**Kick-off: dual-arm rig for testing robotic hands**

The grasping research group needs a floor-standing upper body: a torso with two powered arms, each carrying a five-digit hand with the human hand's fourteen joints. They study how such a hand settles on objects that it doesn't know. A finger must be able to take a chosen bend at its middle joint before contact, and then wrap the object whatever its shape.

**Targets**
- Each hand carries 0.5 kg. Shoulder to fingertip: at least 600 mm.
- An arm rises from hanging at its side to level, forwards or sideways, within 4 s.
- Palm at most 160 mm wide; wrist to fingertip at most 250 mm.
- Mass at most 40 kg, for two people to carry.
- The stand covers at most 400 by 300 mm of concrete floor, which may be drilled. A 50 N push at 700 mm height must not tip it.
- Supply 230 V through a standard C13 lead, at most 460 W.
- A stop button beside the operator cuts all motor power. The arms must then stay where they are, as in a power cut.
- Sessions last four hours, in a dry laboratory at 15 to 30 °C.
- A damaged digit can be changed without disturbing the others.

**It must carry**
- The group's 14-inch laptop: 311 by 255 mm, its base 19 mm thick, 2.3 kg in all, its keyboard 750 to 950 mm above the floor.
- Their FPGA board: 153 mm square, fixing holes on a 143 mm square, two headers of 36 lines.

We build two a year. Aim for 9,000 euros each in parts and shop work, without laptop and FPGA board. We are a university workshop: there is no money for moulds or dies, and students assemble the rig with hand tools.

## Design

**What loads the arm**

The worst case for the shoulder is a straight arm held out sideways with 0.5 kg in the hand. My mass estimates are 2.9 kg at 0.08 m, 3.0 kg at 0.27 m, 0.9 kg at 0.35 m, a 0.7 kg hand at 0.57 m and the load at 0.58 m. That makes about 20 N m. Swinging the arm forward asks about 13 N m, and the elbow 3 to 4 N m.

**Three axes, and a fixed wrist**

Each arm gets a lift about a fore-and-aft axis, a forward swing and an elbow. A powered wrist would be useful, but another 2.4 kg module 0.475 m out adds 11 N m to the lift, and 31 N m is beyond the drive chosen below. So the hand is bolted on, rolled 45° and pitched 10°. The links are 95, 220 and 160 mm and the hand 226 mm, which gives about 700 mm of reach.

**One joint module, six times**

Strain-wave gears would be compact, but six of them sit badly with 9,000 euros. A motor in line with the joint would block the way for the wires. I put a 57 mm stepper beside the joint, 54 mm off its axis, with a bought 20:1 planetary head and a 24:48 spur pair. The joint's own shaft is then free to be hollow.

The stepper gives 0.8 N m at 200 rpm. Through 40:1 with 14 % losses that is 27 N m at 30°/s, against the 20 N m needed. The elbow runs at 45°/s with 20 N m. It is far stronger than it need be, and a smaller elbow would lighten the arm, but it would mean a second set of cheeks, shafts and gears for four joints a year.

At 27 N m the tooth force is 27 / 0.036 = 750 N, or 800 N with the pressure angle. That is just the gearhead's continuous radial rating. The real load stays near 600 N.

A spring-applied brake of 0.8 N m on each motor holds 32 N m at the joint. Only the lifts need that much, but one motor then serves all six joints. Hardened 8 mm pins in the wheel meet a fixed pin as end stops, and one drilled wheel serves all six joints. An inductive switch finds a longer pin for homing. There are no encoders, so lost steps show only at the next homing.

Two 25 × 37 × 7 bearings sit in 6061 cheeks 88 mm apart. The cheeks are milled, as twelve of each kind a year justify no casting. The shaft is turned C45, and the gears are hobbed from 42CrMo4.

**Links from tube**

The links are stainless tube, 16 mm with 2 mm walls, and 14 mm for the crossbars: sawn, coped and TIG welded. Slit sockets in cheeks and hubs clamp 16 mm tubes, and a cross screw pins each one, so students can take an arm apart with hex keys. On the welded forks, the seats that enter the cheeks are milled after welding, which removes the distortion. Folded 1.5 mm aluminium covers slide off sideways with the tubes in place.

**A stand that doesn't tip**

With both arms forward and loaded, the rig's 360 N act only about 30 mm inside the floor plate's front edge. The 50 N push adds 35 N m, against 11 N m of righting moment. Ballast would have to supply 24 N m at a lever of 130 mm, or 19 kg, and that breaks the 40 kg limit. Two M8 floor anchors, 240 mm behind the front edge, do it with about 100 N between them. The plate is 330 by 260 mm.

A 40 × 2 mm square post carries a cross beam, and the shoulders bolt to the beam's ends. The arm loads therefore bypass the 0.8 mm sheet box. The post's foot sees 69 N m, or about 20 MPa. The box's top is at 817 mm, which puts the keys at 840 mm.

**Two motors for each digit**

One motor for each joint would need fourteen a hand, and a 24 mm gearmotor with its shaft doesn't fit across a 23 mm finger. A linkage with fixed ratios closes the same way on every object. I use cords. One winch pulls a flexor past all the joints and pays out an extensor, and the work decides how the joints share the travel. A second motor bends the middle joint beforehand. Ten 12 mm gearmotors a hand do this.

The closing motor's 0.1 N m, through 2:1 and a 3.2 mm winch with 15 % losses, gives 53 N. The cord's levers are 7.5, 4.5 and 2.25 mm for reaches of 106, 62 and 31 mm to the fingertip. Each joint can then press there with about 3.8 N before its spring takes a share. The root spring is of thinner wire, so the root closes first.

Each digit's drive is a cassette 31 mm wide with the motors lying across it. Four side by side make a palm 140 mm wide. The thumb's cassette hangs under the palm, opposite the middle finger.

Cassettes, segments and palms are sintered PA12, since ten digits a rig never pay for a mould. Printed hole spacings scatter, so lid and base are each located by one round hole and one slot. A steel plate with two reamed holes sets the fine gears' centres. Pins, bushes and winches are turned metal.

**Wires through the joints**

Motor, switch and supply leads form a 12 mm loom through the shafts' 15 mm bores, with a loop at each joint. The three signal leads to each hand don't fit beside it, so they hang outside in a loose hank. The right hand's are tied to the front panel first, to keep their pull off the header. The boards on the hand's back drive the finger motors and limit their current, which also tells the FPGA that a finger has met something. One header uses all 36 lines, the other 33.

The main bought parts are the motors, gearheads, bearings, drivers, supplies, safety relay and stop box.

**Building and mending it**

Weld the frame, bolt it to the plate and anchor it. Fit the side panels and shoulder mounts. Build the six modules and the ten cassettes on the bench, and join each arm there from the hand up to its swing module. Slide the lift modules onto their pegs and hang the arms on their shafts. The electrics tray is 226 mm wide and passes between the side panels' lips, 230 mm apart, with the arms in place. To change a finger, unplug its two motors from the boards on the hand's back, undo the back's four screws and tip it up on its wrist edge, with the other motors plugged in. Draw the finger's leads out of the back's slot, undo two more screws and lift the cassette out. The thumb's cassette, once unplugged, comes out from below by two screws.

**Check against the brief**

- Carry 0.5 kg: met by the arms, 20 N m against 27. The grip is to be tested. The closing cord gives only 53 × 2.25 / 35 = 3.4 N at the thumb's tip, so a smooth object must be enclosed, not pinched: two such tips lift 4.9 N only from a friction of 0.72, which bare PA12 lacks. Pinching 0.5 kg would take rubber pads and a stronger closing motor; whether the group needs it is still to be asked.
- Chosen bend, then wrap: the cords allow both, but accuracy isn't shown. Without encoders, only the bending motor's running time sets the bend. If tests find that too coarse, this motor needs an encoder, for which the cassettes and the FPGA board's headers don't have the room yet.
- Reach: met, about 700 mm.
- Hanging to level: met in time, 90° in 3 s plus ramps, which the spare 7 N m keeps well under the 1 s left. Below 13° of lift a straight arm's fingertips would touch the floor, so the controller must bend the elbow. It must also keep the hands off laptop and torso when the arm is folded far up.
- Hand size: met, 140 and 226 mm.
- Mass: under the limit by estimate only. I budgeted 31 kg; the pieces add up to about 36 kg of the 40, without the leads, so the first rig must be weighed.
- Floor area and push: met, with the anchors fitted.
- Power: met. Arms 250 W, hands 50 W and the board with its converter 7 W make about 360 W at 85 % efficiency. A plug-top supply for the FPGA board would need a second socket beside the single lead. So a 7.5 V converter on the tray feeds it from the 24 V supply, ahead of the stop relay, and the board stays on after a stop.
- Stop: met for cutting the power and for holding the arms. The button opens a two-channel relay, which cuts both motor rails and applies the brakes. They hold 32 N m against 20, or 1.6 times the load. For an arm that could sink onto someone, 1.5 times is usual, which asks for at least 1.5 × 20 / 40 = 0.75 N m; a brake of 0.62 N m would hold only 25 N m. Above 27 × 1300 / 800 / 40 = 1.1 N m, a sudden stop would pass the gearhead's peak rating of 1300 N. How far a moving arm sinks before they stop it is to be tested.
- Four-hour sessions: to be tested at 30 °C, for heat, as the 24 V supply has no fan, and for the laptop, which runs on its battery.
- Changing a digit: met. The other cassettes stay in place and plugged in. Tipping the hand's back up takes the slot for the fingers' leads about 20 mm farther from their motors, and the leads' arches over the boards have about 30 mm to give: 25 mm up and 14 mm down, less what the bends and the straight way to the plug take. The thumb's leads come up behind the wrist, and the boards move toward them.
- Laptop and FPGA board: met, keys at 840 mm.
- Hand tools: met once the workshop has done the welding and pressing, set the inserts with heat and drilled the floor for the anchors; screws, circlips and plugs are left to the students.
- Cost: not costed. Quotes and shop hours must be summed against the 9,000 euros before release. Steppers, the common module, printed digits and folded sheet keep the cost down.

Other weak spots are a gearhead that passes its continuous rating if a motor is driven until it slips (38 N m, or 1,120 N against a peak rating of 1,300 N), and bare boards on the hands. These need a cover, which isn't in the model yet.

design.py (build123d, millimetres) builds the pieces and their assembly, and ends with product, the parts list, where each made piece names the folder of its shop programs. Its other words: bodies: what moves as one, the first standing still; joins: how the copies of a body hold; joints: a tree, each at 0 in the pose drawn; stops: copies that meet at the end of a range; couples: gears, screws, belts and cables; springs: their two ends; cables: drawn only; order: each copy with the way it comes from, and how far; show: about six seconds of the product at work; yearly: how many are made in a year; spec: the ratings, loads, sizes and flows of such a product; drives: what moves each axis; tools: tool points with their payload. Part 1 of 4:

FILE: design.py
"""Dual-arm grasping rig: a steel torso on a post, two arms of three stepper joints, two tendon hands of fourteen joints."""

import math

from build123d import *


# ---------------------------------------------------------------- sizes: stand and torso
FLOOR_W, FLOOR_D, FLOOR_T, FLOOR_FRONT = 330, 260, 5, -75
ANCHORS = [(-60, 165), (60, 165)]  # two floor bolts hold the plate's rear down, as the arms work ahead of its front edge
ANCHOR_D, ANCHOR_OUT, ANCHOR_WASHER = 8, 17, 1.6  # wedge anchors, and how far they stand out of the floor
POST, POST_WALL, POST_Y = 40, 2, 50  # square tube of the post and the cross beam
FOOT, FOOT_T, FOOT_PITCH = 90, 5, 70
FRAME_BOLT, FRAME_HOLE, RIVET_NUT_D = 5, 5.5, 6
TORSO_W, TORSO_FRONT, TORSO_BACK, TORSO_LOW, TORSO_TOP = 288, -60, 88, 232, 817
SKIN, SKIN_R, SKIN_LIP, LIP_GAP = 0.8, 1, 29, 1
REAR_T = 1
SHELF_T, SHELF_R, SHELF_BACK, SHELF_LIP = 1.5, 1.5, 163, 10  # the top panel reaches under all the laptop's feet, and ends in a fence
BOTTOM_T, VENT_HOLE = 1.5, 24  # and the holes that vent the welded tubes
PANEL_SCREW_X, PANEL_SCREW_Z, LID_SCREW_Y = 122, (262, 530, 798), (-25, 53)
BEAM_Z = 705
BACKING_W, BACKING_H, BACKING_T = 54, 86, 5
SHOULDER_BOLTS = [(y, BEAM_Z + dz) for y in (POST_Y - 17, POST_Y + 17) for dz in (-33, 33)]
SHOULDER_PLATE_T = 5
GROMMET_HOLE, GROMMET_BORE = 25, 19
ARM_GROMMET, BOARD_GROMMET = (-25, 772), (-25, 545)  # y, z in each side panel
BOTTOM_GROMMET = (92, -35)  # x, y
DC_GROMMET = (-61, 735)  # x, z in the front panel, above the FPGA board's jack
TIE_MOUNT_Y, TIE_MOUNT_Z, TIE_MOUNT_OUT = -52, (715, 600, 505, 430, 290), 4  # down the left side panel's front edge
HANK_MOUNT_AT = (-82, 458)  # x, z on the front panel of the pad to which the head of the right hand's hank is tied
CLIP_Z, CLIP_OUT = (725, 578), 15  # clips that grip the looms behind the grommets
VENT_W, VENT_H, VENT_PITCH, INTAKE_Y, OUTLET_Z = 5, 50, 14, -25, 700  # in at the bottom and out high at the rear, both far from the mains
INLET_AT, INLET_W, INLET_H = (70, 275), 48, 28  # IEC 60320 C14 module, snap-in cut-out
GLAND_AT, GLAND_D, STOP_LEAD = (-50, 275), 12, 5  # for the stop box's lead
STOP_BOX, STOP_BOX_AT, STOP_PITCH = (68, 106, 53), (60, -580), 44  # on its lead, it goes where the operator stands
TRAY_W, TRAY_T, TRAY_LOW, TRAY_TOP = 226, 2, 300, 660  # it comes out between the side panels' lips
TRAY_SCREW_Z, TRAY_HOLE_AT, EARTH_AT = (310, 393, 652), (-84, 372), (40, 312)
FRAME_EARTH_AT, REAR_EARTH_AT = (60, 12), (104, 330)  # x, y in the bottom plate and x, z in the rear panel
UNIT_FOOT, UNIT_LIFT, LUG_T = 3, 4, 0.8  # feet of the units on the tray and the room under them; the earth lug and its washer
# Units on the tray: width, height, depth, the face of the tray (-1 front, 1 rear) and each copy's x and z
UNITS = {
    "Stepper driver": (69, 100, 34, -1, [(x, z) for z in (585, 460) for x in (-77, 0, 77)]),
    "Fuse block": (100, 44, 28, -1, [(0, 355)]),
    "Input module": (50, 44, 22, -1, [(84, 355)]),
    "Supply 24 V": (62, 220, 31, 1, [(71, 480)]),
    "Supply 6 V": (82, 99, 30, 1, [(-71, 460)]),
    "Stop relay": (80, 110, 23, 1, [(-71, 590)]),
    "Board converter": (50, 34, 24, 1, [(68, 630)]),
}
FPGA, FPGA_Z, FPGA_LIFT, FPGA_PITCH, PCB = 153, 607, 12, 143, 1.6
LAPTOP_W, LAPTOP_D, LAPTOP_T, LAPTOP_FRONT, LAPTOP_FEET = 311, 255, 19, -96, 3
LAPTOP_LID_T, SCREEN_W, SCREEN_H, LAPTOP_HINGE_X = 9, 286, 215, 130
KEYBOARD_W, KEYBOARD_D, KEYBOARD_Y = 294, 138, 76
LAPTOP_PORT = (215, 10)  # y, z of the USB A socket
FLOOR_PLUGS = {"Mains plug": (-20, -400), "Keyboard socket": (150, 260)}  # where the leads end

# ---------------------------------------------------------------- sizes: arms
SHOULDER_AT, SHOULDER_TILT = (212, 15, 695), 12
SHOULDER_LINK, UPPER_ARM, FOREARM = 95, 220, 160
WRIST_ROLL, WRIST_PITCH = 45, 10
# From, to, N m, degrees a second: a stepper gives 0.8 N m at 200 rpm and 0.6 at 300, through 40:1 with 14 % of losses
ARM_AXES = {"lift": (7, 97, 27, 30), "swing": (-45, 120, 27, 30), "elbow": (0, 120, 20, 45)}
HARD_STOPS = {"lift": (6, 98), "swing": (-46, 121), "elbow": (-8, 121)}  # the lift's lower one keeps elbow, loom and hand off the torso
# Within these ranges the controller keeps the hands off the laptop, and, under 13 degrees of lift, the fingertips of a straight arm off the floor
HOMES = {"lift": 93, "elbow": -3}  # where a pin stands under the switch, which sees it from there to the stop; the swing's is one of its limit pins
HUB_ZERO = {"lift": 180, "swing": 270, "elbow": 270}  # where the hub points in its module with the axis at 0
POSE = {"left": {"lift": 43, "swing": 67, "elbow": 50}, "right": {"lift": 43, "swing": 75, "elbow": 45}}
TUBE, BAR, TUBE_WALL = 16, 14, 2
TUBE_SEAT, SOCKET, HUB_SOCKET, SLIT = 15.5, 15.52, 16.1, 2  # the cheeks clamp seats that are milled after welding, the hubs the drawn tube of 16 +- 0.1
BAR_SOCKET = 14.1  # the shoulder hub takes the drawn bar of 14 +- 0.1
LOOM_R, TIE_T, TIE_W = 6, 1, 3.6
STUB_L, ELBOW_BAR_AT, SHOULDER_BAR_AT, SHOULDER_BAR_TAIL = 68, 72, 21, 32
CRANK_END, CRANK_BAR_AT, FOREARM_START, FOREARM_PLANE = 94, 82, 70, 23
FLANGE, FLANGE_T, FLANGE_PCD = 34, 3, 32

# Joint module: z is the joint's axis, 0 in the middle of the inner cheek; the motor lies toward +x and +z
SPAN, CHEEK_T, CHEEK_HALF, CHEEK_RING = 88, 22, 40.5, 24
CHEEK_BAR = 13  # from the tube sockets to the side that their cross screws enter
SOCKET_FLOOR, CROSS_SCREW_AT, CROSS_HOLE = 21, 32.5, 4.1
SPACER_AT, SPACER_D, SPACER_BORE, SPIGOT, SPIGOT_L = 32.5, 12, 6, 9, 3
BEARING_BORE, BEARING_D, BEARING_W, BEARING_RING, BEARING_LIP = 25, 37, 7, 28.8, 34  # 6805
BALL_TRACK = (27.4, 2.5, 4.5)  # diameter, and from and to across the bearing
BEARING_SEAT = BEARING_D + 0.01  # H7: the outer rings slide, and only the inner ones are pressed
WAVE_BORE, WAVE_D, WAVE_H = 33, 36.6, 1.5  # the wave washer that preloads a joint's two bearings, as it sits
COVER_SCREW_X, COVER_SCREW_Z, CAP_SCREW_Y = -15, 6.5, 24
SHAFT_BORE, COLLAR, WAIST, WHEEL_BORE, HUB_BORE, SHAFT_TOP = 15, 28, 21, 26, 24, 90
KEY_W, KEY_H, KEY_L, KEYWAY = 6, 4, 18, 2.5  # DIN 6885-3 low key
MODULE, WHEEL_TEETH, PINION_TEETH, BACKLASH = 1.5, 48, 24, 0.05
MOTOR_X = MODULE * (WHEEL_TEETH + PINION_TEETH) / 2
WHEEL_Z, WHEEL_HUB_D, WHEEL_HUB_L, WHEEL_FACE = 35, 36, 10, 10
HOME_PIN, HOME_R, DOWEL_SEAT = 8, 26, 7.98
STOP_PIN_L, STOP_PIN_GAP, LIMIT_PIN_L, HOME_PIN_L = 40, 2, 18, 20  # only the home pin reaches into the switch's field
PINION_Z, PINION_HUB_D, PINION_HUB_L, PINION_FACE = 33, 26, 11, 12
PAD_T = 12
GUARD_RADII, GUARD_WALL, GUARD_Z, GUARD_EAR, GUARD_SCREW = (39.7, 22.8), 1.2, 42, 2, (12, 24.3)  # round the wheel and the pinion
HUB_PLANE, HUB_T, HUB_RING, HUB_W = -28, 22, 20, 26
CIRCLIP_BORE, CIRCLIP_T, CIRCLIP_GROOVE, SHAFT_NOSE = 22.9, 1.2, 1.3, 3.5  # DIN 471 for a shaft of 24
LINK_HUB = (15, 40, 29)  # socket floor, mouth and cross screw, from the axis
SHOULDER_HUB = (31, 51, 42)
HEAD_RATIO, HEAD_D, HEAD_L, HEAD_BLOCK, HEAD_PITCH, HEAD_SHAFT = 20, 42, 41, 20, 40, 12
CLAMP_D, CLAMP_Z, CLAMP_SCREW = 26, (7, 17), (7.2, 3)  # slit collar on the gearhead's input, and where its screw bears
NEMA, NEMA_PITCH, NEMA_PILOT, NEMA_SHAFT, STEPPER_L, STEPPER_FRONT, STEPPER_CAP = 57, 47.14, 38.1, 8, 70, 10, 16  # NEMA 23
BRAKE_D, BRAKE_L = 48, 14  # under the stepper's rear cap
MOTOR_PLUG = (17, 5, 4)  # width, height, and how far it reaches into its socket and out of it
SWITCH_D, SWITCH_L, SWITCH_FACE = 8, 32, 66
COVER_T, COVER_R, COVER_NOTCH = 1.5, 1.5, 17.5
COVER_HALF = CHEEK_HALF + COVER_T
JOINT_COVER = (-CHEEK_T / 2, 100)  # its ends, in z
COVER_LEG, COVER_LOW_LEG, COVER_STEP = 32, 12, (24, 40)
ELBOW_COVER, ELBOW_LEG, ELBOW_FLAP, ELBOW_WINDOW = (2, 108), 36, 24, (-30, 16)
CAP_TOP, CAP_DEPTH, CAP_HOLE = 70, 44, 30

# ---------------------------------------------------------------- sizes: hands
# Hand: x from the wrist to the fingertips, z toward its back, the left hand's little finger toward +y
FINGERS = {"index": (93, -47.4, -3.75), "middle": (120, -15.8, -1.25), "ring": (106, 15.8, 1.25), "little": (74, 47.4, 3.75)}  # root x, y at LANE_X, fan angle
LANE_X = 40
THUMB_AT, THUMB_OPEN = (70, -18, -40.5), 80  # opposite the middle finger, so that index and ring finger curl past it
PALM_FLOOR, PALM_RIM, PALM_WALL, BACK_T, BACK_LIP = -17.5, 13.5, 2, 2, 3
PALM_HALF, PALM_FAN, PALM_SIDES = 63, 3.75, (108, 91)  # half width at the wrist; where the index and little side walls end
BACK_EDGE = [(125, -30), (130, -12), (121, 16), (103, 44)]  # front edge of the hand's back
WRIST_Z, WRIST_BLOCK = -1, (10, 17)
HEEL_STEP, HEEL_THIN = 25, 3.5  # the beam across the wrist is thinner behind the little finger's drive
RISER = (17, -6, 10, 44)  # slot for the motor leads: x, y, width, length
BOARD_L, BOARD_W, BOARD_HOLES, BOARD_LIFT, PILLAR_L = 48, 35, (41, 28), 3, 14
BOARDS = [(50, -38), (50, 0), (31, 38)]
BOARD_POWER, BOARD_SIGNAL, BOARD_MOTORS = (18.5, 0), (-14, 0), [(11.5, -14), (11.5, 14)]  # connectors
BOARD_ENABLE = (BOARD_SIGNAL[0], BOARD_SIGNAL[1] + 1)  # pin 6 of the signal connector's twelve
# Digit: x along it from the root pin, y along the pins, z toward its back
PROXIMAL, MIDDLE, DISTAL, THUMB_DISTAL = 44, 31, 31, 35
FINGER_W, FINGER_H, FINGER_R = 23, 19, 4.5
KNUCKLE_R, FORK_GAP, FORK_DEPTH, SHOULDER_X, STOP_Z = 9.2, 17.6, 10, 9.55, 3
LUG_W, LUG_GAP, LUG_DEPTH = 17, 12, 8.5
PIN_D, PIN_L, PIN_HOLE, BUSH_D, BUSH_L, BUSH_BORE = 3, 22, 2.95, 5, 17.4, 3.05
TENDON_R = {"root": 7.5, "middle": 4.5, "end": 2.25}  # the cords' levers shrink as the reach to the fingertip does, so that every pad presses
PULLEY_LIP, PULLEY_W, GROOVE_W, GROOVES, CORD = 0.4, 2.4, 1.6, (1.8, 4.5), 0.5  # one lane for flexor and extensor, one for the bending tendon
SPRING_D, SPRING_Y, SPRING_TURNS, SPRING_PITCH, SPRING_LEG, SPRING_WIRES = 7.2, -5.45, 6, 0.75, 14, (0.6, 0.7)
SPRING_PRELOAD = 30  # degrees
CHANNEL_Y, CHANNEL_H, RIB, ANCHOR_L, KNURL_L = 0.4, 16, 0.8, 18, 2.2
ANCHOR_AT, TIP_ANCHOR_AT = (16, 0), (13, -1)  # x, z
TIP_CHANNEL_H, TENDON_SCREW = 12, (22, 5.5)  # x, and z of the seat of the screw that sets the extensor
BASE_W, BASE_BACK, BASE_FRONT, BASE_BOTTOM, LID_FRONT, LID_TOP, LID_SEAT = 31, -69, -12, -15, -19, 11, 4
BASE_SCREWS, BOSS_D, BOSS_TOP = [(-51, -3), (-25, -10)], 6, -4
BOSS_SOCKET, BOSS_SLOT = BOSS_D + 0.3, 0.6  # the bases' sockets
LID_PEGS, PEG_D, CASSETTE_SCREW = [(-51, -11), (-31, -11)], 3, (-51, 5, 3)  # they place and hold the lid; x, y and z of the screw's seat
PEG_HOLE, PEG_SLOT, CASSETTE_HOLE = PEG_D + 0.2, 4, 2.8  # in the lid: the front peg's hole, the length of the rear peg's slot, and the screw's hole
FINE_MODULE, FINE_WHEEL, FINE_PINION, FINE_FACE, FINE_BACKLASH = 0.5, 34, 17, 3, 0.06
FINE_CENTRES = FINE_MODULE * (FINE_WHEEL + FINE_PINION) / 2
GEAR_PLATE_W, GEAR_PLATE_T, JOURNAL = 8, 1, 4  # its two reamed holes take the gearmotor's boss and the spindle
MINI_W, MINI_H, MINI_L, MINI_BOX, MINI_SHAFT = 12, 10, 24, 9, 4.2  # N20 gearmotor with its shaft cut short
# A gearmotor bears no pressing force along its shaft: its pinion or winch slides on with retaining compound, and the flat drives it. The wheel is pressed on the spindle
MINI_SEAT, SPINDLE_SEAT = (3, 1, 0.03), (JOURNAL - 0.04, 1.5, -0.03)  # flatted shafts: diameter, axis to flat, and the play of the bore on them
MINI_ROOM = 1.9  # behind a gearmotor, for its rear boss and solder tabs
MINI_FACE = RIB + MINI_ROOM + MINI_L - BASE_W / 2
WINCH_X, WINCH_R, WINCH_RIM, WINCH_FLANGE, WINCH_L, DRUM_L = -29, 3.2, 5, 0.5, 2.6, 3.4  # the bending winch, and the drum on the closing spindle
KNOT_R, KNOT_HOLE, KNOT_ROOM = 3.8, 1, 1.8  # the cords go out through a flange, and their knots lie beside it
SPINDLE_TAIL, SPINDLE_HUB, SPINDLE_Y = 3, 5, -6
GEAR_Y, BENDING_Y = MINI_FACE + GEAR_PLATE_T + 0.2, MINI_FACE + MINI_SHAFT - WINCH_L / 2
GUIDE_W, GUIDE_Y = 1.4, 6.3  # the bending tendon's groove in the lid, and where it comes out
CLOSING_MOTOR = (WINCH_X - math.sqrt(FINE_CENTRES ** 2 - (MINI_H / 2) ** 2), -MINI_H / 2)  # x, z
BENDING_MOTOR = (-61.2, 0)

PITCH = {2.5: 0.45, 3: 0.5, 4: 0.7, 5: 0.8, 8: 1.25}  # metric coarse threads
CLINCH_HOLE = 5.4  # self-clinching nut M4
EX, EY, EZ = Vector(1, 0, 0), Vector(0, 1, 0), Vector(0, 0, 1)
CUT = Mode.SUBTRACT


# ---------------------------------------------------------------- features
def both(half):
    return -half, half


def square(pitch, centre=(0, 0)):
    return [(centre[0] + x, centre[1] + y) for x in both(pitch / 2) for y in both(pitch / 2)]


def block(x, y, z, mode=Mode.ADD):
    """A box between three pairs of limits."""
    with Locations(tuple(sum(span) / 2 for span in (x, y, z))):
        Box(*(abs(b - a) for a, b in (x, y, z)), mode=mode)


def rod(d, at, way, length, mode=Mode.ADD):
    """A cylinder, or with CUT a flat-bottomed hole, from a point along a direction."""
    with Locations(Plane(at, z_dir=way)):
        Cylinder(d / 2, length, align=(Align.CENTER, Align.CENTER, Align.MIN), mode=mode)


def turned(points, plane=Plane.XY, mode=Mode.ADD):
    """Revolves a half section of (radius, height) points about the plane's z."""
    revolve(Face(Wire.make_polygon([plane.from_local_coords((r, 0, z)) for r, z in points])), Axis(plane.origin, plane.z_dir), mode=mode)


def lead_in(d, at, way, size=0.5):
    """The 45 degree chamfer at the mouth of a hole."""
    turned([(0, 0), (d / 2 + size, 0), (d / 2, size), (0, size)], Plane(at, z_dir=way), CUT)


def blind_thread(d, at, way, depth):
    """A tapped hole, with its core drilled three pitches deeper."""
    core, end = (d - PITCH[d]) / 2, depth + 3 * PITCH[d]
    turned([(0, 0), (d / 2, 0), (d / 2, depth), (core, depth), (core, end), (0, end + 0.6 * core)], Plane(at, z_dir=way), CUT)


def ring(bore, outside, z0, z1, edge=0.0):
    """Half section of a ring, with its four edges chamfered if edge is given."""
    a, b = bore / 2, outside / 2
    if not edge:
        return [(a, z0), (b, z0), (b, z1), (a, z1)]
    return [(a + edge, z0), (b - edge, z0), (b, z0 + edge), (b, z1 - edge), (b - edge, z1), (a + edge, z1), (a, z1 - edge), (a, z0 + edge)]


def lip(plane, length, t, r, height):
    """A flange bent up by 90 degrees. The plane's origin is where the bend starts on the sheet's outer face, x points out of the sheet, y up, z along the bend."""
    with BuildSketch(plane) as section:
        with Locations((0, r + t)):
            Circle(r + t)
            Circle(r, mode=CUT)
        Rectangle(r + t, r + t, align=Align.MIN, mode=Mode.INTERSECT)
        with Locations((r, r + t)):
            Rectangle(t, height - r - t, align=Align.MIN)
    extrude(section.sketch, length / 2, both=True)


def bend_at(origin, out, up):
    return Plane(origin, x_dir=out, z_dir=out.cross(up))


def spur_outline(module, teeth, backlash):
    """Involute teeth of 20 degrees, one centred on +x."""
    pitch, angle = module * teeth / 2, math.radians(20)
    base, root, tip = pitch * math.cos(angle), pitch - 1.25 * module, pitch + module
    involute = lambda a: math.tan(a) - a
    half = lambda r: (math.pi * module / 2 - backlash) / (2 * pitch) + involute(angle) - involute(math.acos(min(base / r, 1)))
    at = lambda r, a: Vector(r * math.cos(a), r * math.sin(a))
    start, step, edges = max(base, root), 2 * math.pi / teeth, []
    for k in range(teeth):
        for side in (-1, 1):
            edges.append(Edge.make_three_point_arc(*(at(r, k * step + side * half(r)) for r in (start, pitch, tip))))
            if start > root:
                edges.append(Edge.make_line(at(root, k * step + side * half(start)), at(start, k * step + side * half(start))))
        edges.append(Edge.make_three_point_arc(*(at(tip, k * step + side * half(tip)) for side in (-1, 0, 1))))
        edges.append(Edge.make_three_point_arc(at(root, k * step + half(start)), at(root, (k + 0.5) * step), at(root, (k + 1) * step - half(start))))
    face = Face(Wire(edges))
    return face if face.normal_at().Z > 0 else -face


def flat(outline, t, holes=()):
    """A plate of an outline sketch, with round holes (x, y, d)."""
    with BuildPart() as plate:
        extrude(outline, t, dir=EZ)
        for x, y, d in holes:
            rod(d, (x, y, 0), EZ, t, CUT)
    return plate.part


def rounded_plate(w, h, r, centre=(0, 0)):
    with BuildSketch() as outline:
        with Locations(centre):
            RectangleRounded(w, h, r)
    return outline.sketch


def symmetric_outline(half):
    """An outline from the corners (x, y, radius) on its +y side, listed from +x to -x."""
    corners = half + [(x, -y, r) for x, y, r in reversed(half)]
    with BuildSketch() as outline:
        Polygon(*[c[:2] for c in corners], align=None)
        for x, y, r in corners:
            fillet(outline.vertices().sort_by_distance((x, y, 0))[0], r)
    return outline.sketch


def mirrored(part, about):
    with BuildPart() as other:
        add(part)
        mirror(about=about, mode=Mode.REPLACE)
    return other.part


# ---------------------------------------------------------------- standard parts
def make_screw(kind, d, length):
    """Cap, button and tapping screws: the origin is under the head, the shank points to -z."""
    head, high, crown = {
        "cap": (1.5 * d + 1, d, 1.35 * d + 0.9),
        "button": (1.9 * d, 0.55 * d, 0.8 * d),
        "tapping": (1.9 * d, 0.83 * d, 1.25 * d),
    }[kind]
    waist, point = {"cap": 0.9, "button": 0.3, "tapping": 0.55}[kind] * high, 0.8 * d if kind == "tapping" else 0.12 * d
    with BuildPart() as screw:
        turned([(0, -length), (d * (0.1 if kind == "tapping" else 0.38), -length), (d / 2, point - length), (d / 2, 0), (head / 2, 0), (head / 2, waist), (crown / 2, high), (0, high)])
        with BuildSketch(Plane.XY.offset(high)):
            RegularPolygon(0.33 * d, 6)
        extrude(amount=-high / 2, mode=CUT)
    return screw.part


def make_set_screw(d, length):
    with BuildPart() as screw:
        turned([(0, -length), (0.38 * d, -length), (d / 2, 0.12 * d - length), (d / 2, 0), (0, 0)])
        with BuildSketch():
            RegularPolygon(0.29 * d, 6)
        extrude(amount=-0.39 * length, mode=CUT)
    return screw.part


def make_dowel(d, length):
    with BuildPart() as dowel:
        turned([(0, 0), (0.4 * d, 0), (d / 2, d / 10), (d / 2, length - d / 10), (0.4 * d, length), (0, length)])
    return dowel.part


def make_ring(bore, outside, z0, z1, edge=0.0):
    with BuildPart() as piece:
        turned(ring(bore, outside, z0, z1, edge))
    return piece.part


def make_bearing_ring(outer):
    d, low, high = BALL_TRACK
    with BuildPart() as race:
        if outer:
            turned(ring(BEARING_RING + 0.1, BEARING_D, 0, BEARING_W, 0.3))
            turned(ring(d + 0.1, BEARING_D, low + 0.02, high - 0.02))
        else:
            turned(ring(BEARING_BORE, BEARING_RING, 0, BEARING_W, 0.3))
            turned(ring(d, BEARING_D, low, high), mode=CUT)
    return race.part


def make_clinch_nut(shank):
    with BuildPart() as nut:
        turned([(2, -shank), (CLINCH_HOLE / 2, -shank), (CLINCH_HOLE / 2, 0), (3.95, 0), (3.95, 2), (2, 2)])
    return nut.part


def make_hex(flats, length, bore=0, stud=(0, 0)):
    """A nut, or a hexagon pillar with a bore through it or a stud (d, length) below."""
    with BuildPart() as piece:
        with BuildSketch():
            RegularPolygon(flats / 2, 6, major_radius=False)
        extrude(amount=length)
        if bore:
            rod(bore, (0, 0, 0), EZ, length, CUT)
        if stud[0]:
            rod(stud[0], (0, 0, 0), -EZ, stud[1])
    return piece.part


def make_key():
    with BuildPart() as key:
        with BuildSketch(Plane.YZ):
            SlotOverall(KEY_L, KEY_W, rotation=90)
        extrude(amount=-KEY_H)
    return key.part


def make_box(w, d, h, r=1.0, recess=None):
    """A small bought housing on z = 0; recess (w, h, depth) is the mouth of a socket in its +y face."""
    with BuildPart() as box:
        with BuildSketch():
            RectangleRounded(w, d, r)
        extrude(amount=h)
        if recess:
            block(both(recess[0] / 2), (d / 2 - recess[2], d / 2), ((h - recess[1]) / 2, (h + recess[1]) / 2), CUT)
    return box.part


def make_plug(tongue, d, length):
    """A moulded plug along +z; its tongue (w, h, depth) points to -z and grips its socket by 0.04."""
    with BuildPart() as plug:
        turned([(0, 0), (d / 2, 0), (d / 2, 0.6 * length), (0.3 * d, length), (0, length)])
        block(both(tongue[0] / 2 + 0.02), both(tongue[1] / 2 + 0.02), (-tongue[2], 0))
    return plug.part


def make_tube_plug(d):
    bore = d / 2 - TUBE_WALL + 0.04
    with BuildPart() as plug:
        turned([(0, 1.5), (d / 2 - 1, 1.5), (d / 2, 0.8), (d / 2, 0), (bore, 0), (bore, -4), (bore - 0.6, -5), (bore - 1.5, -5), (bore - 1.5, 0), (0, 0)])
    return plug.part


def make_circlip():
    """Its gap and its two eyes lie toward +x."""
    with BuildPart() as clip:
        turned(ring(CIRCLIP_BORE, CIRCLIP_BORE + 6, 0, CIRCLIP_T))
        for y in both(3.4):
            rod(4.4, (CIRCLIP_BORE / 2 + 2.4, y, 0), EZ, CIRCLIP_T)
            rod(2, (CIRCLIP_BORE / 2 + 2.4, y, 0), EZ, CIRCLIP_T, CUT)
        block((0, CIRCLIP_BORE), both(1.3), (0, CIRCLIP_T), CUT)
    return clip.part


def loom_offset(d):
    return d / 2 + LOOM_R + 0.3


def make_cable_tie(d):
    """Round a tube on the z axis and a loom beside it, toward +x."""
    slope = math.asin((d / 2 - LOOM_R) / loom_offset(d))
    with BuildPart() as tie:
        for grow, mode in ((TIE_T, Mode.ADD), (0, CUT)):
            rounds = ((0, d / 2 + grow), (loom_offset(d), LOOM_R + grow))
            flank = [(x + r * math.sin(slope), r * math.cos(slope)) for x, r in rounds]
            with BuildSketch() as band:
                Polygon(*[(x, -y) for x, y in flank], *flank[::-1], align=None)
                for x, r in rounds:
                    with Locations((x, 0)):
                        Circle(r)
            extrude(band.sketch, TIE_W / 2, both=True, mode=mode)
        block((loom_offset(d) + LOOM_R + 0.4, loom_offset(d) + LOOM_R + 4), both(2.5), both(TIE_W / 2 + 0.8))
    return tie.part


def make_cable_clip():
    """Its pad lies on z = 0, and the loom runs along x."""
    with BuildPart() as clip:
        block(both(10), both(10), (0, 2))
        block(both(3), both(3), (0, CLIP_OUT))
        rod(GROMMET_BORE + 2.4, (-3, 0, CLIP_OUT), EX, 6)
        rod(GROMMET_BORE, (-3, 0, CLIP_OUT), EX, 6, CUT)
    return clip.part


def make_tie_mount(leads=1):
    """Its pad lies on z = 0, and the leads run side by side along x."""
    spread = 3 * (leads - 1)
    with BuildPart() as mount:
        block(both(6), both(6), (0, 1.5))
        block(both(2), both(3.5 + spread / 2), (0, 2 * TIE_MOUNT_OUT - 1))
        for y in both(spread / 2):
            rod(3.2, (-2, y, TIE_MOUNT_OUT), EX, 4, CUT)
        if spread:
            block(both(2), both(spread / 2), (TIE_MOUNT_OUT - 1.6, TIE_MOUNT_OUT + 1.6), CUT)
    return mount.part


def make_earth_lug():
    """A ring terminal, with its crimp barrel toward +x."""
    with BuildPart() as lug:
        turned(ring(4.3, 8, 0, LUG_T))
        block((3, 10), both(2), (0, LUG_T))
        rod(4, (8, 0, 2), EX, 8)
    return lug.part


def make_wall_plug(w, length, h):
    """A mains plug lying on z = 0: its lead leaves toward +y from y = 0."""
    with BuildPart() as plug:
        extrude(rounded_plate(w, length, 6, (0, -length / 2)), h)
        for x in both(9.5):
            rod(4, (x, -length, h / 2), -EY, 19)
    return plug.part


def make_grommet(t):
    """Pushed in toward -z, barb first, through a sheet that lies from z = 0 to t."""
    a, b, c = GROMMET_BORE / 2, GROMMET_HOLE / 2, GROMMET_HOLE / 2 + 2.5
    with BuildPart() as grommet:
        turned([(a, -2.5), (b - 0.5, -2.5), (b + 0.8, -0.5), (b + 0.8, 0), (b, 0), (b, t), (c, t), (c, t + 2), (a, t + 2)])
    return grommet.part


# ---------------------------------------------------------------- stand and torso
TORSO_Y = (TORSO_FRONT + TORSO_BACK) / 2
SIDE_Y, SIDE_Z = (TORSO_FRONT + SKIN, TORSO_BACK - REAR_T), (TORSO_LOW + BOTTOM_T, TORSO_TOP - SHELF_T)
PANEL_H = SIDE_Z[1] - TORSO_LOW
PANEL_SCREWS = [(x, z) for x in both(PANEL_SCREW_X) for z in PANEL_SCREW_Z]
LID_SCREWS = [(x, y) for x in both(PANEL_SCREW_X) for y in LID_SCREW_Y]
FPGA_SCREWS = square(FPGA_PITCH, (0, FPGA_Z))
POST_L, BEAM_L = BEAM_Z - POST / 2 - FLOOR_T - FOOT_T, TORSO_W - 2 * (SKIN + BACKING_T)
TRAY_Y = POST_Y - POST / 2
PEGS = [(SHOULDER_AT[1] + s * math.cos(math.radians(SHOULDER_TILT)), SHOULDER_AT[2] + s * math.sin(math.radians(SHOULDER_TILT))) for s in (0, SPAN)]
PEG_L = SHOULDER_AT[0] - SOCKET_FLOOR - TORSO_W / 2 - 2  # each peg ends 2 short of the plate's back, where it is welded
INTAKES, OUTLETS = [(k * VENT_PITCH, INTAKE_Y) for k in range(-7, 6)], [(k * VENT_PITCH, OUTLET_Z) for k in range(-7, 8)]
SHELF_BEND = SHELF_BACK - SHELF_T - SHELF_R


def unit_screws(w, h):
    return [(-w / 2 + 10, -h / 2 - 5), (w / 2 - 10, h / 2 + 5)]


TRAY_NUTS = [(*EARTH_AT, 1)] + [(x - face * u, z + v, face) for w, h, _, face, spots in UNITS.values() for x, z in spots for u, v in unit_screws(w, h)]


def make_floor_plate():
    return flat(rounded_plate(FLOOR_W, FLOOR_D, 3, (0, FLOOR_FRONT + FLOOR_D / 2)), FLOOR_T, [(x, y, FRAME_BOLT) for x, y in square(FOOT_PITCH, (0, POST_Y))] + [(x, y, ANCHOR_D + 1) for x, y in ANCHORS])


def make_foot():
    return flat(rounded_plate(FOOT, FOOT, 6), FOOT_T, [(0, 0, VENT_HOLE)] + [(x, y, FRAME_HOLE) for x, y in square(FOOT_PITCH)])


def make_square_tube(length, nuts=()):
    with BuildPart() as tube:
        with BuildSketch():
            RectangleRounded(POST, POST, 2 * POST_WALL)
            RectangleRounded(POST - 2 * POST_WALL, POST - 2 * POST_WALL, POST_WALL, mode=CUT)
        extrude(amount=length)
        for z in nuts:
            rod(RIVET_NUT_D, (0, -POST / 2, z), EY, POST_WALL, CUT)
    return tube.part


def make_post():
    return make_square_tube(POST_L, [z - FLOOR_T - FOOT_T for z in TRAY_SCREW_Z])


def make_cross_beam():
    return make_square_tube(BEAM_L)


def make_backing_plate():
    return flat(rounded_plate(BACKING_W, BACKING_H, 4), BACKING_T, [(0, 0, VENT_HOLE)] + [(y - POST_Y, z - BEAM_Z, FRAME_BOLT) for y, z in SHOULDER_BOLTS])


def make_bottom_plate():
    with BuildSketch() as outline:
        add(rounded_plate(TORSO_W, SIDE_Y[1] - SIDE_Y[0], 2, (0, sum(SIDE_Y) / 2)))
        add(rounded_plate(POST + 0.4, POST + 0.4, 2 * POST_WALL, (0, POST_Y)), mode=CUT)
        with Locations(*INTAKES):
            SlotOverall(VENT_H, VENT_W, rotation=90, mode=CUT)
    return flat(outline.sketch, BOTTOM_T, [(x, y, 4.5) for x, y in LID_SCREWS + [FRAME_EARTH_AT]] + [(*BOTTOM_GROMMET, GROMMET_HOLE)])


def make_top_panel():
    with BuildPart() as panel:
        with BuildSketch() as face:
            with Locations((0, (TORSO_FRONT + SHELF_BEND) / 2)):
                Rectangle(TORSO_W, SHELF_BEND - TORSO_FRONT)
            fillet(face.vertices().group_by(Axis.Y)[0], 2)
        extrude(amount=SHELF_T)
        lip(bend_at((0, SHELF_BEND, 0), EY, EZ), TORSO_W, SHELF_T, SHELF_R, SHELF_LIP)
        for x, y in LID_SCREWS:
            rod(4.5, (x, y, 0), EZ, SHELF_T, CUT)
    return panel.part


def make_front_panel():
    holes = [(x, z, 4.5) for x, z in PANEL_SCREWS] + [(x, z, 3.4) for x, z in FPGA_SCREWS] + [(*DC_GROMMET, GROMMET_HOLE)]
    return flat(rounded_plate(TORSO_W, PANEL_H, 2, (0, TORSO_LOW + PANEL_H / 2)), SKIN, holes)


def make_rear_panel():
    with BuildSketch() as outline:
        add(rounded_plate(TORSO_W, PANEL_H, 2, (0, TORSO_LOW + PANEL_H / 2)))
        with Locations(*OUTLETS):
            SlotOverall(VENT_H, VENT_W, rotation=90, mode=CUT)
        with Locations(INLET_AT):
            RectangleRounded(INLET_W, INLET_H, 1, mode=CUT)
    return flat(outline.sketch, REAR_T, [(x, z, 4.5) for x, z in PANEL_SCREWS + [REAR_EARTH_AT]] + [(*GLAND_AT, GLAND_D + 0.3)])


def make_left_side_panel():
    """A tray with four lips. Its outer face is x = 0; y and z are the torso's."""
    bend = SKIN + SKIN_R
    (y0, y1), (z0, z1) = ((a + bend, b - bend) for a, b in (SIDE_Y, SIDE_Z))
    with BuildPart() as panel:
        block((-SKIN, 0), (y0, y1), (z0, z1))
        for y, out in ((y0, -EY), (y1, EY)):
            lip(bend_at((0, y, (z0 + z1) / 2), out, -EX), z1 - z0 - 2 * LIP_GAP, SKIN, SKIN_R, SKIN_LIP)
        for z, out in ((z0, -EZ), (z1, EZ)):
            lip(bend_at((0, (y0 + y1) / 2, z), out, -EX), y1 - y0 - 2 * LIP_GAP, SKIN, SKIN_R, SKIN_LIP)
        for y, z, d in [(*at, FRAME_HOLE) for at in SHOULDER_BOLTS] + [(*at, GROMMET_HOLE) for at in (ARM_GROMMET, BOARD_GROMMET)]:
            rod(d, (0, y, z), -EX, SKIN, CUT)
        for z in PANEL_SCREW_Z:
            rod(CLINCH_HOLE, (PANEL_SCREW_X - TORSO_W / 2, SIDE_Y[0], z), EY, SIDE_Y[1] - SIDE_Y[0], CUT)
        for y in LID_SCREW_Y:
            rod(CLINCH_HOLE, (PANEL_SCREW_X - TORSO_W / 2, y, SIDE_Z[0]), EZ, SIDE_Z[1] - SIDE_Z[0], CUT)
    return panel.part


def make_right_side_panel():
    return mirrored(make_left_side_panel(), Plane.YZ)


def make_tray():
    holes = [(0, z, 4.5) for z in TRAY_SCREW_Z] + [(x, z, CLINCH_HOLE) for x, z, _ in TRAY_NUTS] + [(*TRAY_HOLE_AT, GROMMET_HOLE)]
    return flat(rounded_plate(TRAY_W, TRAY_TOP - TRAY_LOW, 5, (0, (TRAY_LOW + TRAY_TOP) / 2)), TRAY_T, holes)


def shoulder_plate_outline():
    """Corners of the shoulder plate (y, z): a lobe past each peg, and the rectangle of its four bolts."""
    (y0, z0), (y1, z1), (ya, za), (yb, zb) = *PEGS, SHOULDER_BOLTS[0], SHOULDER_BOLTS[-1]
    return [(y0 - 15, z0 - 12), (ya - 6, za - 9), (yb + 6, za - 9), (y1 + 15, z1 - 12), (y1 + 15, z1 + 14), (yb + 6, zb + 9), (ya - 6, zb + 9), (y0 - 15, z0 + 12)]


def make_shoulder_plate():
    with BuildSketch() as outline:
        Polygon(*shoulder_plate_outline(), align=None)
        fillet(outline.vertices(), 8)
    return flat(outline.sketch, SHOULDER_PLATE_T, [(POST_Y, BEAM_Z, VENT_HOLE)] + [(y, z, FRAME_HOLE) for y, z in SHOULDER_BOLTS] + [(y, z, TUBE + 0.2) for y, z in PEGS])


def make_unit(name):
    """A driver, supply, converter, relay, input module or fuse block: its case on two feet, with a terminal strip along each end."""
    w, h, d = UNITS[name][:3]
    with BuildPart() as unit:
        block(both(w / 2), both(h / 2), (UNIT_LIFT, d - 6))
        block(both(w / 2), both(h / 2 - 14), (UNIT_LIFT, d))
        for y in both(h / 2 - 6):
            block(both(w / 2 - 4), (y - 5, y + 5), (UNIT_LIFT, d))
        for (x, y), end in zip(unit_screws(w, h), (-1, 1)):
            block((x - 10, x + 10), (end * (h / 2 - 4), end * h / 2), (0, UNIT_LIFT))
            block((x - 10, x + 10), (y - 5, y + 5), (0, UNIT_FOOT))
            rod(4.5, (x, y, 0), EZ, UNIT_FOOT, CUT)
    return unit.part


def make_mains_inlet():
    with BuildPart() as inlet:
        block(both(INLET_W / 2 + 2), both(INLET_H / 2 + 2), (0, 2))
        with BuildSketch():
            RectangleRounded(INLET_W - 0.1, INLET_H - 0.1, 1)
        extrude(amount=-15)
        block(both(10), both(INLET_H / 2 + 0.5), (-REAR_T - 2, -REAR_T))
        block((-21, 1), both(8), (-12, 2), CUT)
        block((10, 20), both(8), (2, 5))
    return inlet.part


def make_stop_box():
    w, d, h = STOP_BOX
    with BuildPart() as box:
        extrude(rounded_plate(w, d, 6), h)
        chamfer(box.edges().group_by(Axis.Z)[-1], 2)
        rod(16, (0, d / 2, 14), EY, 18)  # its gland
    return box.part


def make_stop_button():
    with BuildPart() as button:
        turned([(0, 0), (15, 0), (15, 8), (10, 8), (10, 16), (20, 16), (20, 22), (14, 28), (0, 30)])
    return button.part


def make_reset_button():
    with BuildPart() as button:
        turned([(0, 0), (14.5, 0), (14.5, 11), (12, 11), (12, 10), (0, 10)])
    return button.part


def make_gland():
    """Its thread points to -z."""
    with BuildPart() as gland:
        add(make_hex(15, 3.5))
        turned([(0, -8), (GLAND_D / 2, -8), (GLAND_D / 2, 5.5), (8.35, 5.5), (8.35, 17), (GLAND_D / 2, 22), (0, 22)])
        rod(STOP_LEAD, (0, 0, -8), EZ, 30, CUT)
    return gland.part


def make_floor_bolt():
    """The stud of a wedge anchor; what lies in the floor is left out"""
    r = ANCHOR_D / 2
    with BuildPart() as bolt:
        turned([(0, 0), (r, 0), (r, ANCHOR_OUT - 0.8), (r - 0.8, ANCHOR_OUT), (0, ANCHOR_OUT)])
    return bolt.part


def make_fpga_board():
    with BuildPart() as board:
        add(flat(rounded_plate(FPGA, FPGA, 3), PCB, [(x, y, 3.2) for x, y in square(FPGA_PITCH)]))
        for k in range(4):
            block((16 + 12 * k, 25 + 12 * k), (-72, -63), (PCB, PCB + 6))
        for x in (-30, -19, -8):
            block((x - 4.5, x + 4.5), (62, FPGA / 2), (PCB, PCB + 10))
    return board.part


def make_laptop_base():
    with BuildPart() as base:
        extrude(rounded_plate(LAPTOP_W, LAPTOP_D, 6, (0, LAPTOP_D / 2)), LAPTOP_T)
        chamfer(base.edges().group_by(Axis.Z)[-1], 1.5)
        for y in (50, 235):
            block(both(110), (y - 5, y + 5), (-LAPTOP_FEET, 0))
        block(both(KEYBOARD_W / 2), (KEYBOARD_Y, KEYBOARD_Y + KEYBOARD_D), (LAPTOP_T - 3, LAPTOP_T), CUT)
        block((-48, 18), (14, 50), (LAPTOP_T - 1, LAPTOP_T), CUT)
        block((LAPTOP_W / 2 - 10, LAPTOP_W / 2), (LAPTOP_PORT[0] - 6, LAPTOP_PORT[0] + 6), (LAPTOP_PORT[1] - 2.25, LAPTOP_PORT[1] + 2.25), CUT)
        for x0, x1 in ((-50, -22), (-20, -10), (-8, 20)):
            block((x0, x1), (56, 72), (LAPTOP_T, LAPTOP_T + 1.5))
    return base.part


def make_laptop_keyboard():
    with BuildPart() as keys:
        block(both(KEYBOARD_W / 2), (0, KEYBOARD_D), (0, 2))
        with BuildSketch(Plane.XY.offset(2)):
            for row in range(1, 7):
                with Locations((0, 11 + 19 * row)), GridLocations(19.4, 0, 15 - row % 2, 1):
                    Rectangle(17, 16.5)
            with Locations((-10, 11)):
                Rectangle(100, 16.5)
            with Locations(*[(x, 11) for x in (-136, -116, -96, -76, 56, 76, 96, 116, 136)]):
                Rectangle(17, 16.5)
        extrude(amount=2)
    return keys.part


def make_laptop_lid():
    with BuildPart() as lid:
        extrude(rounded_plate(LAPTOP_W, LAPTOP_D, 6, (0, LAPTOP_D / 2)), LAPTOP_LID_T)
        block(both(SCREEN_W / 2), (26, 26 + SCREEN_H), (LAPTOP_LID_T - 3, LAPTOP_LID_T), CUT)
        for x in both(LAPTOP_HINGE_X):
            block((x - 8, x + 8), (0, 12), (0, LAPTOP_LID_T), CUT)
    return lid.part


def make_laptop_screen():
    with BuildPart() as screen:
        block(both(SCREEN_W / 2), (26, 26 + SCREEN_H), (LAPTOP_LID_T - 3, LAPTOP_LID_T - 2))
    return screen.part


# ---------------------------------------------------------------- joint module
SPACERS = [(-SPACER_AT, y) for y in both(SPACER_AT)]
HEAD_SCREWS = square(HEAD_PITCH, (MOTOR_X, 0))
HEAD_Z = SPAN + CHEEK_T / 2
WHEEL_TOP = WHEEL_Z + WHEEL_HUB_L + WHEEL_FACE
KEYWAYS = [(HUB_PLANE, HUB_BORE / 2 - KEYWAY), ((WHEEL_Z + WHEEL_TOP) / 2, WHEEL_BORE / 2 - KEYWAY)]  # z, radius of the floor
PIN_TOUCH = round(2 * math.degrees(math.asin(HOME_PIN / 2 / HOME_R)), 1)  # between a limit pin and the stop pin when they meet
TOP_BEARING_Z = SPAN - WAVE_H - BEARING_W
GUARD_SCREWS = [(MOTOR_X + GUARD_SCREW[0], y) for y in both(GUARD_SCREW[1])]
HUB_END = HUB_PLANE - HUB_T / 2


def cheek_outline(outer, pad=False):
    """The socket bar, an ear to each spacer and the wall round the bearing; the outer cheek adds the stop pin's lug and, at its lower level, the gearhead's pad."""
    back = -HOME_R - 7 if outer else -CHEEK_RING
    if pad:
        nose = [(MOTOR_X + NEMA / 2, NEMA / 2, 4), (MOTOR_X - 24, NEMA / 2, 4), (CHEEK_RING, 23, 6)]
    else:
        nose = [(HOME_R + 6.5, 7, 4)] if outer else [(CHEEK_RING, 11, 8)]
    return symmetric_outline(nose + [(CHEEK_BAR, 23, 4.5), (CHEEK_BAR, CHEEK_HALF, 1), (-CHEEK_HALF, CHEEK_HALF, 8), (-CHEEK_HALF, 26, 6), (back, 17, 8)])


def make_cheek(outer):
    """Mid plane at z = 0; the face toward the gears is +z. Each socket is slit, so that its cross screw clamps the tube."""
    top = CHEEK_T / 2
    with BuildPart() as cheek:
        extrude(cheek_outline(outer).moved(Pos(0, 0, -top)), CHEEK_T, dir=EZ)
        if outer:
            extrude(cheek_outline(outer, pad=True).moved(Pos(0, 0, -top)), PAD_T, dir=EZ)
        rod(BEARING_LIP, (0, 0, top), -EZ, CHEEK_T, CUT)
        rod(BEARING_SEAT, (0, 0, top), -EZ, top, CUT)
        lead_in(BEARING_SEAT, (0, 0, top), -EZ)
        for side in (-1, 1):
            rod(SOCKET, (0, side * CHEEK_HALF, 0), -side * EY, CHEEK_HALF - SOCKET_FLOOR, CUT)
            lead_in(SOCKET, (0, side * CHEEK_HALF, 0), -side * EY)
            with BuildSketch():
                SlotCenterPoint((0, side * CHEEK_HALF), (0, side * (SOCKET_FLOOR + SLIT)), SLIT)
            extrude(amount=top, both=True, mode=CUT)
            rod(CROSS_HOLE, (CHEEK_BAR, side * CROSS_SCREW_AT, 0), -EX, CHEEK_BAR, CUT)
            blind_thread(4, (0, side * CROSS_SCREW_AT, 0), -EX, 19)
            blind_thread(3, (COVER_SCREW_X, side * CHEEK_HALF, COVER_SCREW_Z), -side * EY, 6)
        for x, y in SPACERS:
            rod(SPIGOT, (x, y, top), -EZ, SPIGOT_L, CUT)
            lead_in(SPIGOT, (x, y, top), -EZ, 0.3)
            rod(5 if outer else 5.5, (x, y, top), -EZ, CHEEK_T, CUT)
        if outer:
            rod(HEAD_D, (MOTOR_X, 0, top), -EZ, CHEEK_T, CUT)
            lead_in(HEAD_D, (MOTOR_X, 0, -top), EZ)
            for x, y in HEAD_SCREWS:
                rod(4.5, (x, y, -top), EZ, PAD_T, CUT)
            for x, y in GUARD_SCREWS:
                rod(3, (x, y, -top), EZ, PAD_T, CUT)
            rod(SWITCH_D, (-HOME_R, 0, top), -EZ, CHEEK_T, CUT)
            rod(DOWEL_SEAT, (HOME_R, 0, top), -EZ, CHEEK_T, CUT)
        else:
            for x, y in SPACERS:
                rod(9, (x, y, -top), EZ, top, CUT)
            for y in both(CAP_SCREW_Y):
                blind_thread(3, (COVER_SCREW_X, y, -top), EZ, 6)
    return cheek.part


def make_inner_cheek():
    return make_cheek(False)


def make_outer_cheek():
    return make_cheek(True)

def spacer_section():
    length, a, b, c = SPAN - CHEEK_T, SPACER_BORE / 2, SPIGOT / 2 - 0.015, SPACER_D / 2
    end = SPIGOT_L - 0.3
    return [(a, -end), (b - 0.3, -end), (b, 0.3 - end), (b, 0), (c, 0), (c, length), (b, length), (b, length + end - 0.3), (b - 0.3, length + end), (a, length + end)]


def make_spacer():
    with BuildPart() as spacer:
        turned(spacer_section())
    return spacer.part


def shaft_section():
    """Hub seat, bearing seat (k5), two collars with a waist between, wheel seat, bearing seat."""
    bore, hub, seat, collar, wheel = SHAFT_BORE / 2, HUB_BORE / 2 - 0.01, BEARING_BORE / 2 + 0.005, COLLAR / 2, WHEEL_BORE / 2 - 0.01
    end, shoulder = HUB_END - SHAFT_NOSE, HUB_END + HUB_T
    return [(bore + 1, end), (hub - 0.5, end), (hub, end + 0.5), (hub, shoulder), (seat, shoulder), (seat, BEARING_W), (collar, BEARING_W), (collar, BEARING_W + 3),
            (WAIST / 2, BEARING_W + 10), (WAIST / 2, WHEEL_Z - 10), (collar, WHEEL_Z - 3), (collar, WHEEL_Z), (wheel, WHEEL_Z), (wheel, WHEEL_TOP - 1), (seat, WHEEL_TOP - 0.5), (seat, SHAFT_TOP - 0.5), (seat - 0.5, SHAFT_TOP), (bore + 1, SHAFT_TOP), (bore, SHAFT_TOP - 1), (bore, end + 1)]


def make_hollow_shaft():
    with BuildPart() as shaft:
        turned(shaft_section())
        turned(ring(CIRCLIP_BORE, COLLAR, HUB_END - CIRCLIP_GROOVE, HUB_END), mode=CUT)
        for z, floor in KEYWAYS:
            with BuildSketch(Plane.YZ.offset(-floor)):
                with Locations((0, z)):
                    SlotOverall(KEY_L, KEY_W, rotation=90)
            extrude(amount=-KEY_H, mode=CUT)
    return shaft.part


def make_sleeve():
    """Between the wheel and the upper bearing; the wave washer takes up the errors of the stack."""
    with BuildPart() as sleeve:
        turned(ring(BEARING_BORE + 0.1, COLLAR, 0, TOP_BEARING_Z - WHEEL_TOP, 0.2))
    return sleeve.part


def wheel_pins(axis):
    """The pins in a left arm's wheel, with their angles from the hub: the two that meet the stop pin, then the one that only marks home."""
    low, high = (angle - HUB_ZERO[axis] for angle in HARD_STOPS[axis])
    pins = [("Limit pin", low - PIN_TOUCH), ("Limit pin" if axis in HOMES else "Home pin", high + PIN_TOUCH)]
    return pins + ([("Home pin", HOMES[axis] - HUB_ZERO[axis] + 180)] if axis in HOMES else [])


def wheel_holes():
    """One wheel serves all six joints."""
    angles = sorted({round(side * angle % 360, 1) for axis in ARM_AXES for _, angle in wheel_pins(axis) for side in (-1, 1)})
    return [(HOME_R * math.cos(math.radians(a)), HOME_R * math.sin(math.radians(a))) for a in angles]


def make_gear(teeth, hub_d, hub_l, face, bore, key_w, key_to):
    """Hub from z = 0, teeth above it, keyway toward -x."""
    with BuildPart() as gear:
        rod(hub_d, (0, 0, 0), EZ, hub_l)
        extrude(spur_outline(MODULE, teeth, BACKLASH).moved(Pos(0, 0, hub_l)), face)
        rod(bore, (0, 0, 0), EZ, hub_l + face, CUT)
        lead_in(bore, (0, 0, 0), EZ, 0.3)
        block((-key_to, 0), both(key_w / 2), (0, hub_l + face), CUT)
    return gear.part


WHEEL_KEY_TO, PINION_KEY, PINION_KEY_TO, HUB_KEY_TO = WHEEL_BORE / 2 + 1.8, 4, HEAD_SHAFT / 2 + 1.8, HUB_BORE / 2 + 1.8


def make_joint_wheel():
    with BuildPart() as wheel:
        add(make_gear(WHEEL_TEETH, WHEEL_HUB_D, WHEEL_HUB_L, WHEEL_FACE, WHEEL_BORE, KEY_W, WHEEL_KEY_TO))
        for x, y in wheel_holes():
            rod(DOWEL_SEAT, (x, y, WHEEL_HUB_L), EZ, WHEEL_FACE, CUT)
    return wheel.part


def make_joint_pinion():
    with BuildPart() as pinion:
        add(make_gear(PINION_TEETH, PINION_HUB_D, PINION_HUB_L, PINION_FACE, HEAD_SHAFT, PINION_KEY, PINION_KEY_TO))
        rod(4, (0, 0, PINION_HUB_L / 2), -EX, PINION_HUB_D / 2, CUT)
    return pinion.part


def hub_outline(mouth):
    with BuildSketch() as outline:
        Circle(HUB_RING)
        Rectangle(mouth, HUB_W, align=(Align.MIN, Align.CENTER))
        fillet(outline.vertices().filter_by_position(Axis.X, 1, HUB_RING), 6)
        fillet(outline.vertices().group_by(Axis.X)[-1], 1)
    return outline.sketch


def make_hub(floor, mouth, screw):
    """Keyed to the hollow shaft, with a slit socket along +x: its screw clamps the next link's tube, and pins it."""
    with BuildPart() as hub:
        extrude(hub_outline(mouth), HUB_T / 2, both=True)
        rod(HUB_BORE, (0, 0, HUB_T / 2), -EZ, HUB_T, CUT)
        lead_in(HUB_BORE, (0, 0, HUB_T / 2), -EZ, 0.3)
        block((-HUB_KEY_TO, 0), both(KEY_W / 2), both(HUB_T / 2), CUT)
        rod(4, (0, 0, 0), -EX, HUB_RING, CUT)
        rod(HUB_SOCKET, (mouth, 0, 0), -EX, mouth - floor, CUT)
        lead_in(HUB_SOCKET, (mouth, 0, 0), -EX)
        with BuildSketch():
            SlotCenterPoint((mouth, 0), (floor + SLIT, 0), SLIT)
        extrude(amount=HUB_T / 2, both=True, mode=CUT)
        rod(CROSS_HOLE, (screw, 0, 0), EY, HUB_W / 2, CUT)
        rod(4, (screw, 0, 0), -EY, HUB_W / 2, CUT)
    return hub.part


def make_link_hub():
    return make_hub(*LINK_HUB)


def make_shoulder_hub():
    with BuildPart() as hub:
        add(make_hub(*SHOULDER_HUB))
        rod(BAR_SOCKET, (SHOULDER_BAR_AT, -HUB_RING, 0), EY, 2 * HUB_RING, CUT)
        rod(4, (SHOULDER_BAR_AT, 0, 0), -EZ, HUB_T / 2, CUT)
    return hub.part


def make_gear_guard():
    """A tub round both gears, which the outer cheek closes. It stands on the inner cheek by two legs round the spacers, and its nose is screwed to the gearhead's pad."""
    top, foot, (big, small) = HEAD_Z - PAD_T, CHEEK_T / 2, GUARD_RADII
    with BuildPart() as guard:
        for x, y in GUARD_SCREWS:
            rod(8, (x, y, top), -EZ, GUARD_EAR)
            block((x - 4, x + 4), (y, y / 2), (top - GUARD_EAR, top))
            rod(3.4, (x, y, top), -EZ, GUARD_EAR, CUT)
        for wall, mode in ((0, Mode.ADD), (GUARD_WALL, CUT)):
            with BuildSketch(Plane.XY.offset(GUARD_Z + wall)):
                Circle(big - wall)
                with Locations((MOTOR_X / 2, 0)):
                    SlotCenterToCenter(MOTOR_X, 2 * (small - wall))
            extrude(amount=top - GUARD_Z - wall, mode=mode)
        for x, hub in ((0, WHEEL_HUB_D), (MOTOR_X, PINION_HUB_D)):
            rod(hub + 2, (x, 0, GUARD_Z), EZ, GUARD_WALL, CUT)
        for x, y in SPACERS:
            turned(ring(SPACER_D + 0.4, SPACER_D + 2.6, foot, top), Plane((x, y, 0)))
            lead_in(SPACER_D + 0.4, (x, y, foot), EZ, 0.3)
        block((-SPAN, CHEEK_BAR + 1), both(SPAN), (SPAN - foot - 0.2, top), CUT)  # under the cheek
        block((0, MOTOR_X - HEAD_PITCH / 2 + 4.5), both(SPAN), (top - 5, top), CUT)  # clears the cross screws and the gearhead's screws
    return guard.part


COVER_SCREWS = [(COVER_SCREW_X, z) for z in (COVER_SCREW_Z, SPAN - COVER_SCREW_Z)]


def cover_notches(top):
    """Open toward +x round the two tubes, so that a cover slides off the assembled arm. Drawn in x and z; top: where the upper one ends."""
    r = COVER_NOTCH / 2
    with BuildSketch() as notches:
        for low, high in ((-SPAN / 2, r), (SPAN - r, top)):
            with Locations((SPAN / 2 - r, (low + high) / 2)):
                RectangleRounded(SPAN, high - low, TUBE / 2)
    return notches.sketch


JOINT_NOTCH_TOP, ELBOW_NOTCH_TOP = 1.5 * SPAN, SPAN + COVER_NOTCH / 2


def make_channel(ends, leg, notch_top):
    """A cover's U: the web lies toward -x, the legs lie on the ends of the cheeks, and the tubes come from +y."""
    flat_half = COVER_HALF - COVER_T - COVER_R
    with BuildPart() as cover:
        block((-COVER_HALF, -CHEEK_HALF), both(flat_half), ends)
        for side in (-1, 1):
            lip(bend_at((-COVER_HALF, side * flat_half, sum(ends) / 2), side * EY, EX), ends[1] - ends[0], COVER_T, COVER_R, COVER_HALF + leg)
        for x, z in COVER_SCREWS:
            rod(3.4, (x, -COVER_HALF, z), EY, 2 * COVER_HALF, CUT)
        extrude(Plane.XZ * cover_notches(notch_top), COVER_HALF, dir=EY, mode=CUT)
    return cover.part


def make_left_joint_cover():
    """For the left swing and the right lift."""
    with BuildPart() as cover:
        add(make_channel(JOINT_COVER, COVER_LEG, JOINT_NOTCH_TOP))
        with BuildSketch(Plane.XZ):
            Polygon((COVER_LOW_LEG, JOINT_COVER[0]), (COVER_LEG, JOINT_COVER[0]), (COVER_LEG, COVER_STEP[1]), (COVER_LOW_LEG, COVER_STEP[0]), align=None)
        extrude(amount=COVER_HALF, both=True, mode=CUT)
    return cover.part


def make_right_joint_cover():
    return mirrored(make_left_joint_cover(), Plane.XZ)


ELBOW_WEB_END, ELBOW_FLAP_W = ELBOW_COVER[1] - COVER_T - COVER_R, 2 * (COVER_HALF - COVER_T - COVER_R - LIP_GAP)


def make_left_elbow_cover():
    """The loom's window in its flap is open toward +x as well."""
    with BuildPart() as cover:
        add(make_channel((ELBOW_COVER[0], ELBOW_WEB_END), ELBOW_LEG, ELBOW_NOTCH_TOP))
        lip(bend_at((-COVER_HALF, 0, ELBOW_WEB_END), EZ, EX), ELBOW_FLAP_W, COVER_T, COVER_R, COVER_HALF + ELBOW_FLAP)
        with BuildSketch(Plane.XY.offset(ELBOW_COVER[1])):
            with Locations((ELBOW_WINDOW[0], 0)):
                RectangleRounded(SPAN, 2 * ELBOW_WINDOW[1], 3, align=(Align.MIN, Align.CENTER))
        extrude(amount=-COVER_T, mode=CUT)
    return cover.part


def make_right_elbow_cover():
    return mirrored(make_left_elbow_cover(), Plane.XZ)


def cap_holes():
    return [(0, 0, CAP_HOLE)] + [(COVER_SCREW_X, y, 3.4) for y in both(CAP_SCREW_Y)]


def make_shoulder_cap():
    """Closes the front and the top of a lift joint; its outer face is z = 0."""
    bend = CAP_TOP - COVER_T - COVER_R
    with BuildPart() as cap:
        with BuildSketch() as face:
            with Locations(((bend - COVER_HALF) / 2, 0)):
                Rectangle(bend + COVER_HALF, 2 * COVER_HALF)
            fillet(face.vertices().group_by(Axis.X)[0], COVER_T + COVER_R)
        extrude(amount=COVER_T)
        lip(bend_at((bend, 0, 0), EX, EZ), 2 * COVER_HALF, COVER_T, COVER_R, CAP_DEPTH)
        for x, y, d in cap_holes():
            rod(d, (x, y, 0), EZ, COVER_T, CUT)
    return cap.part
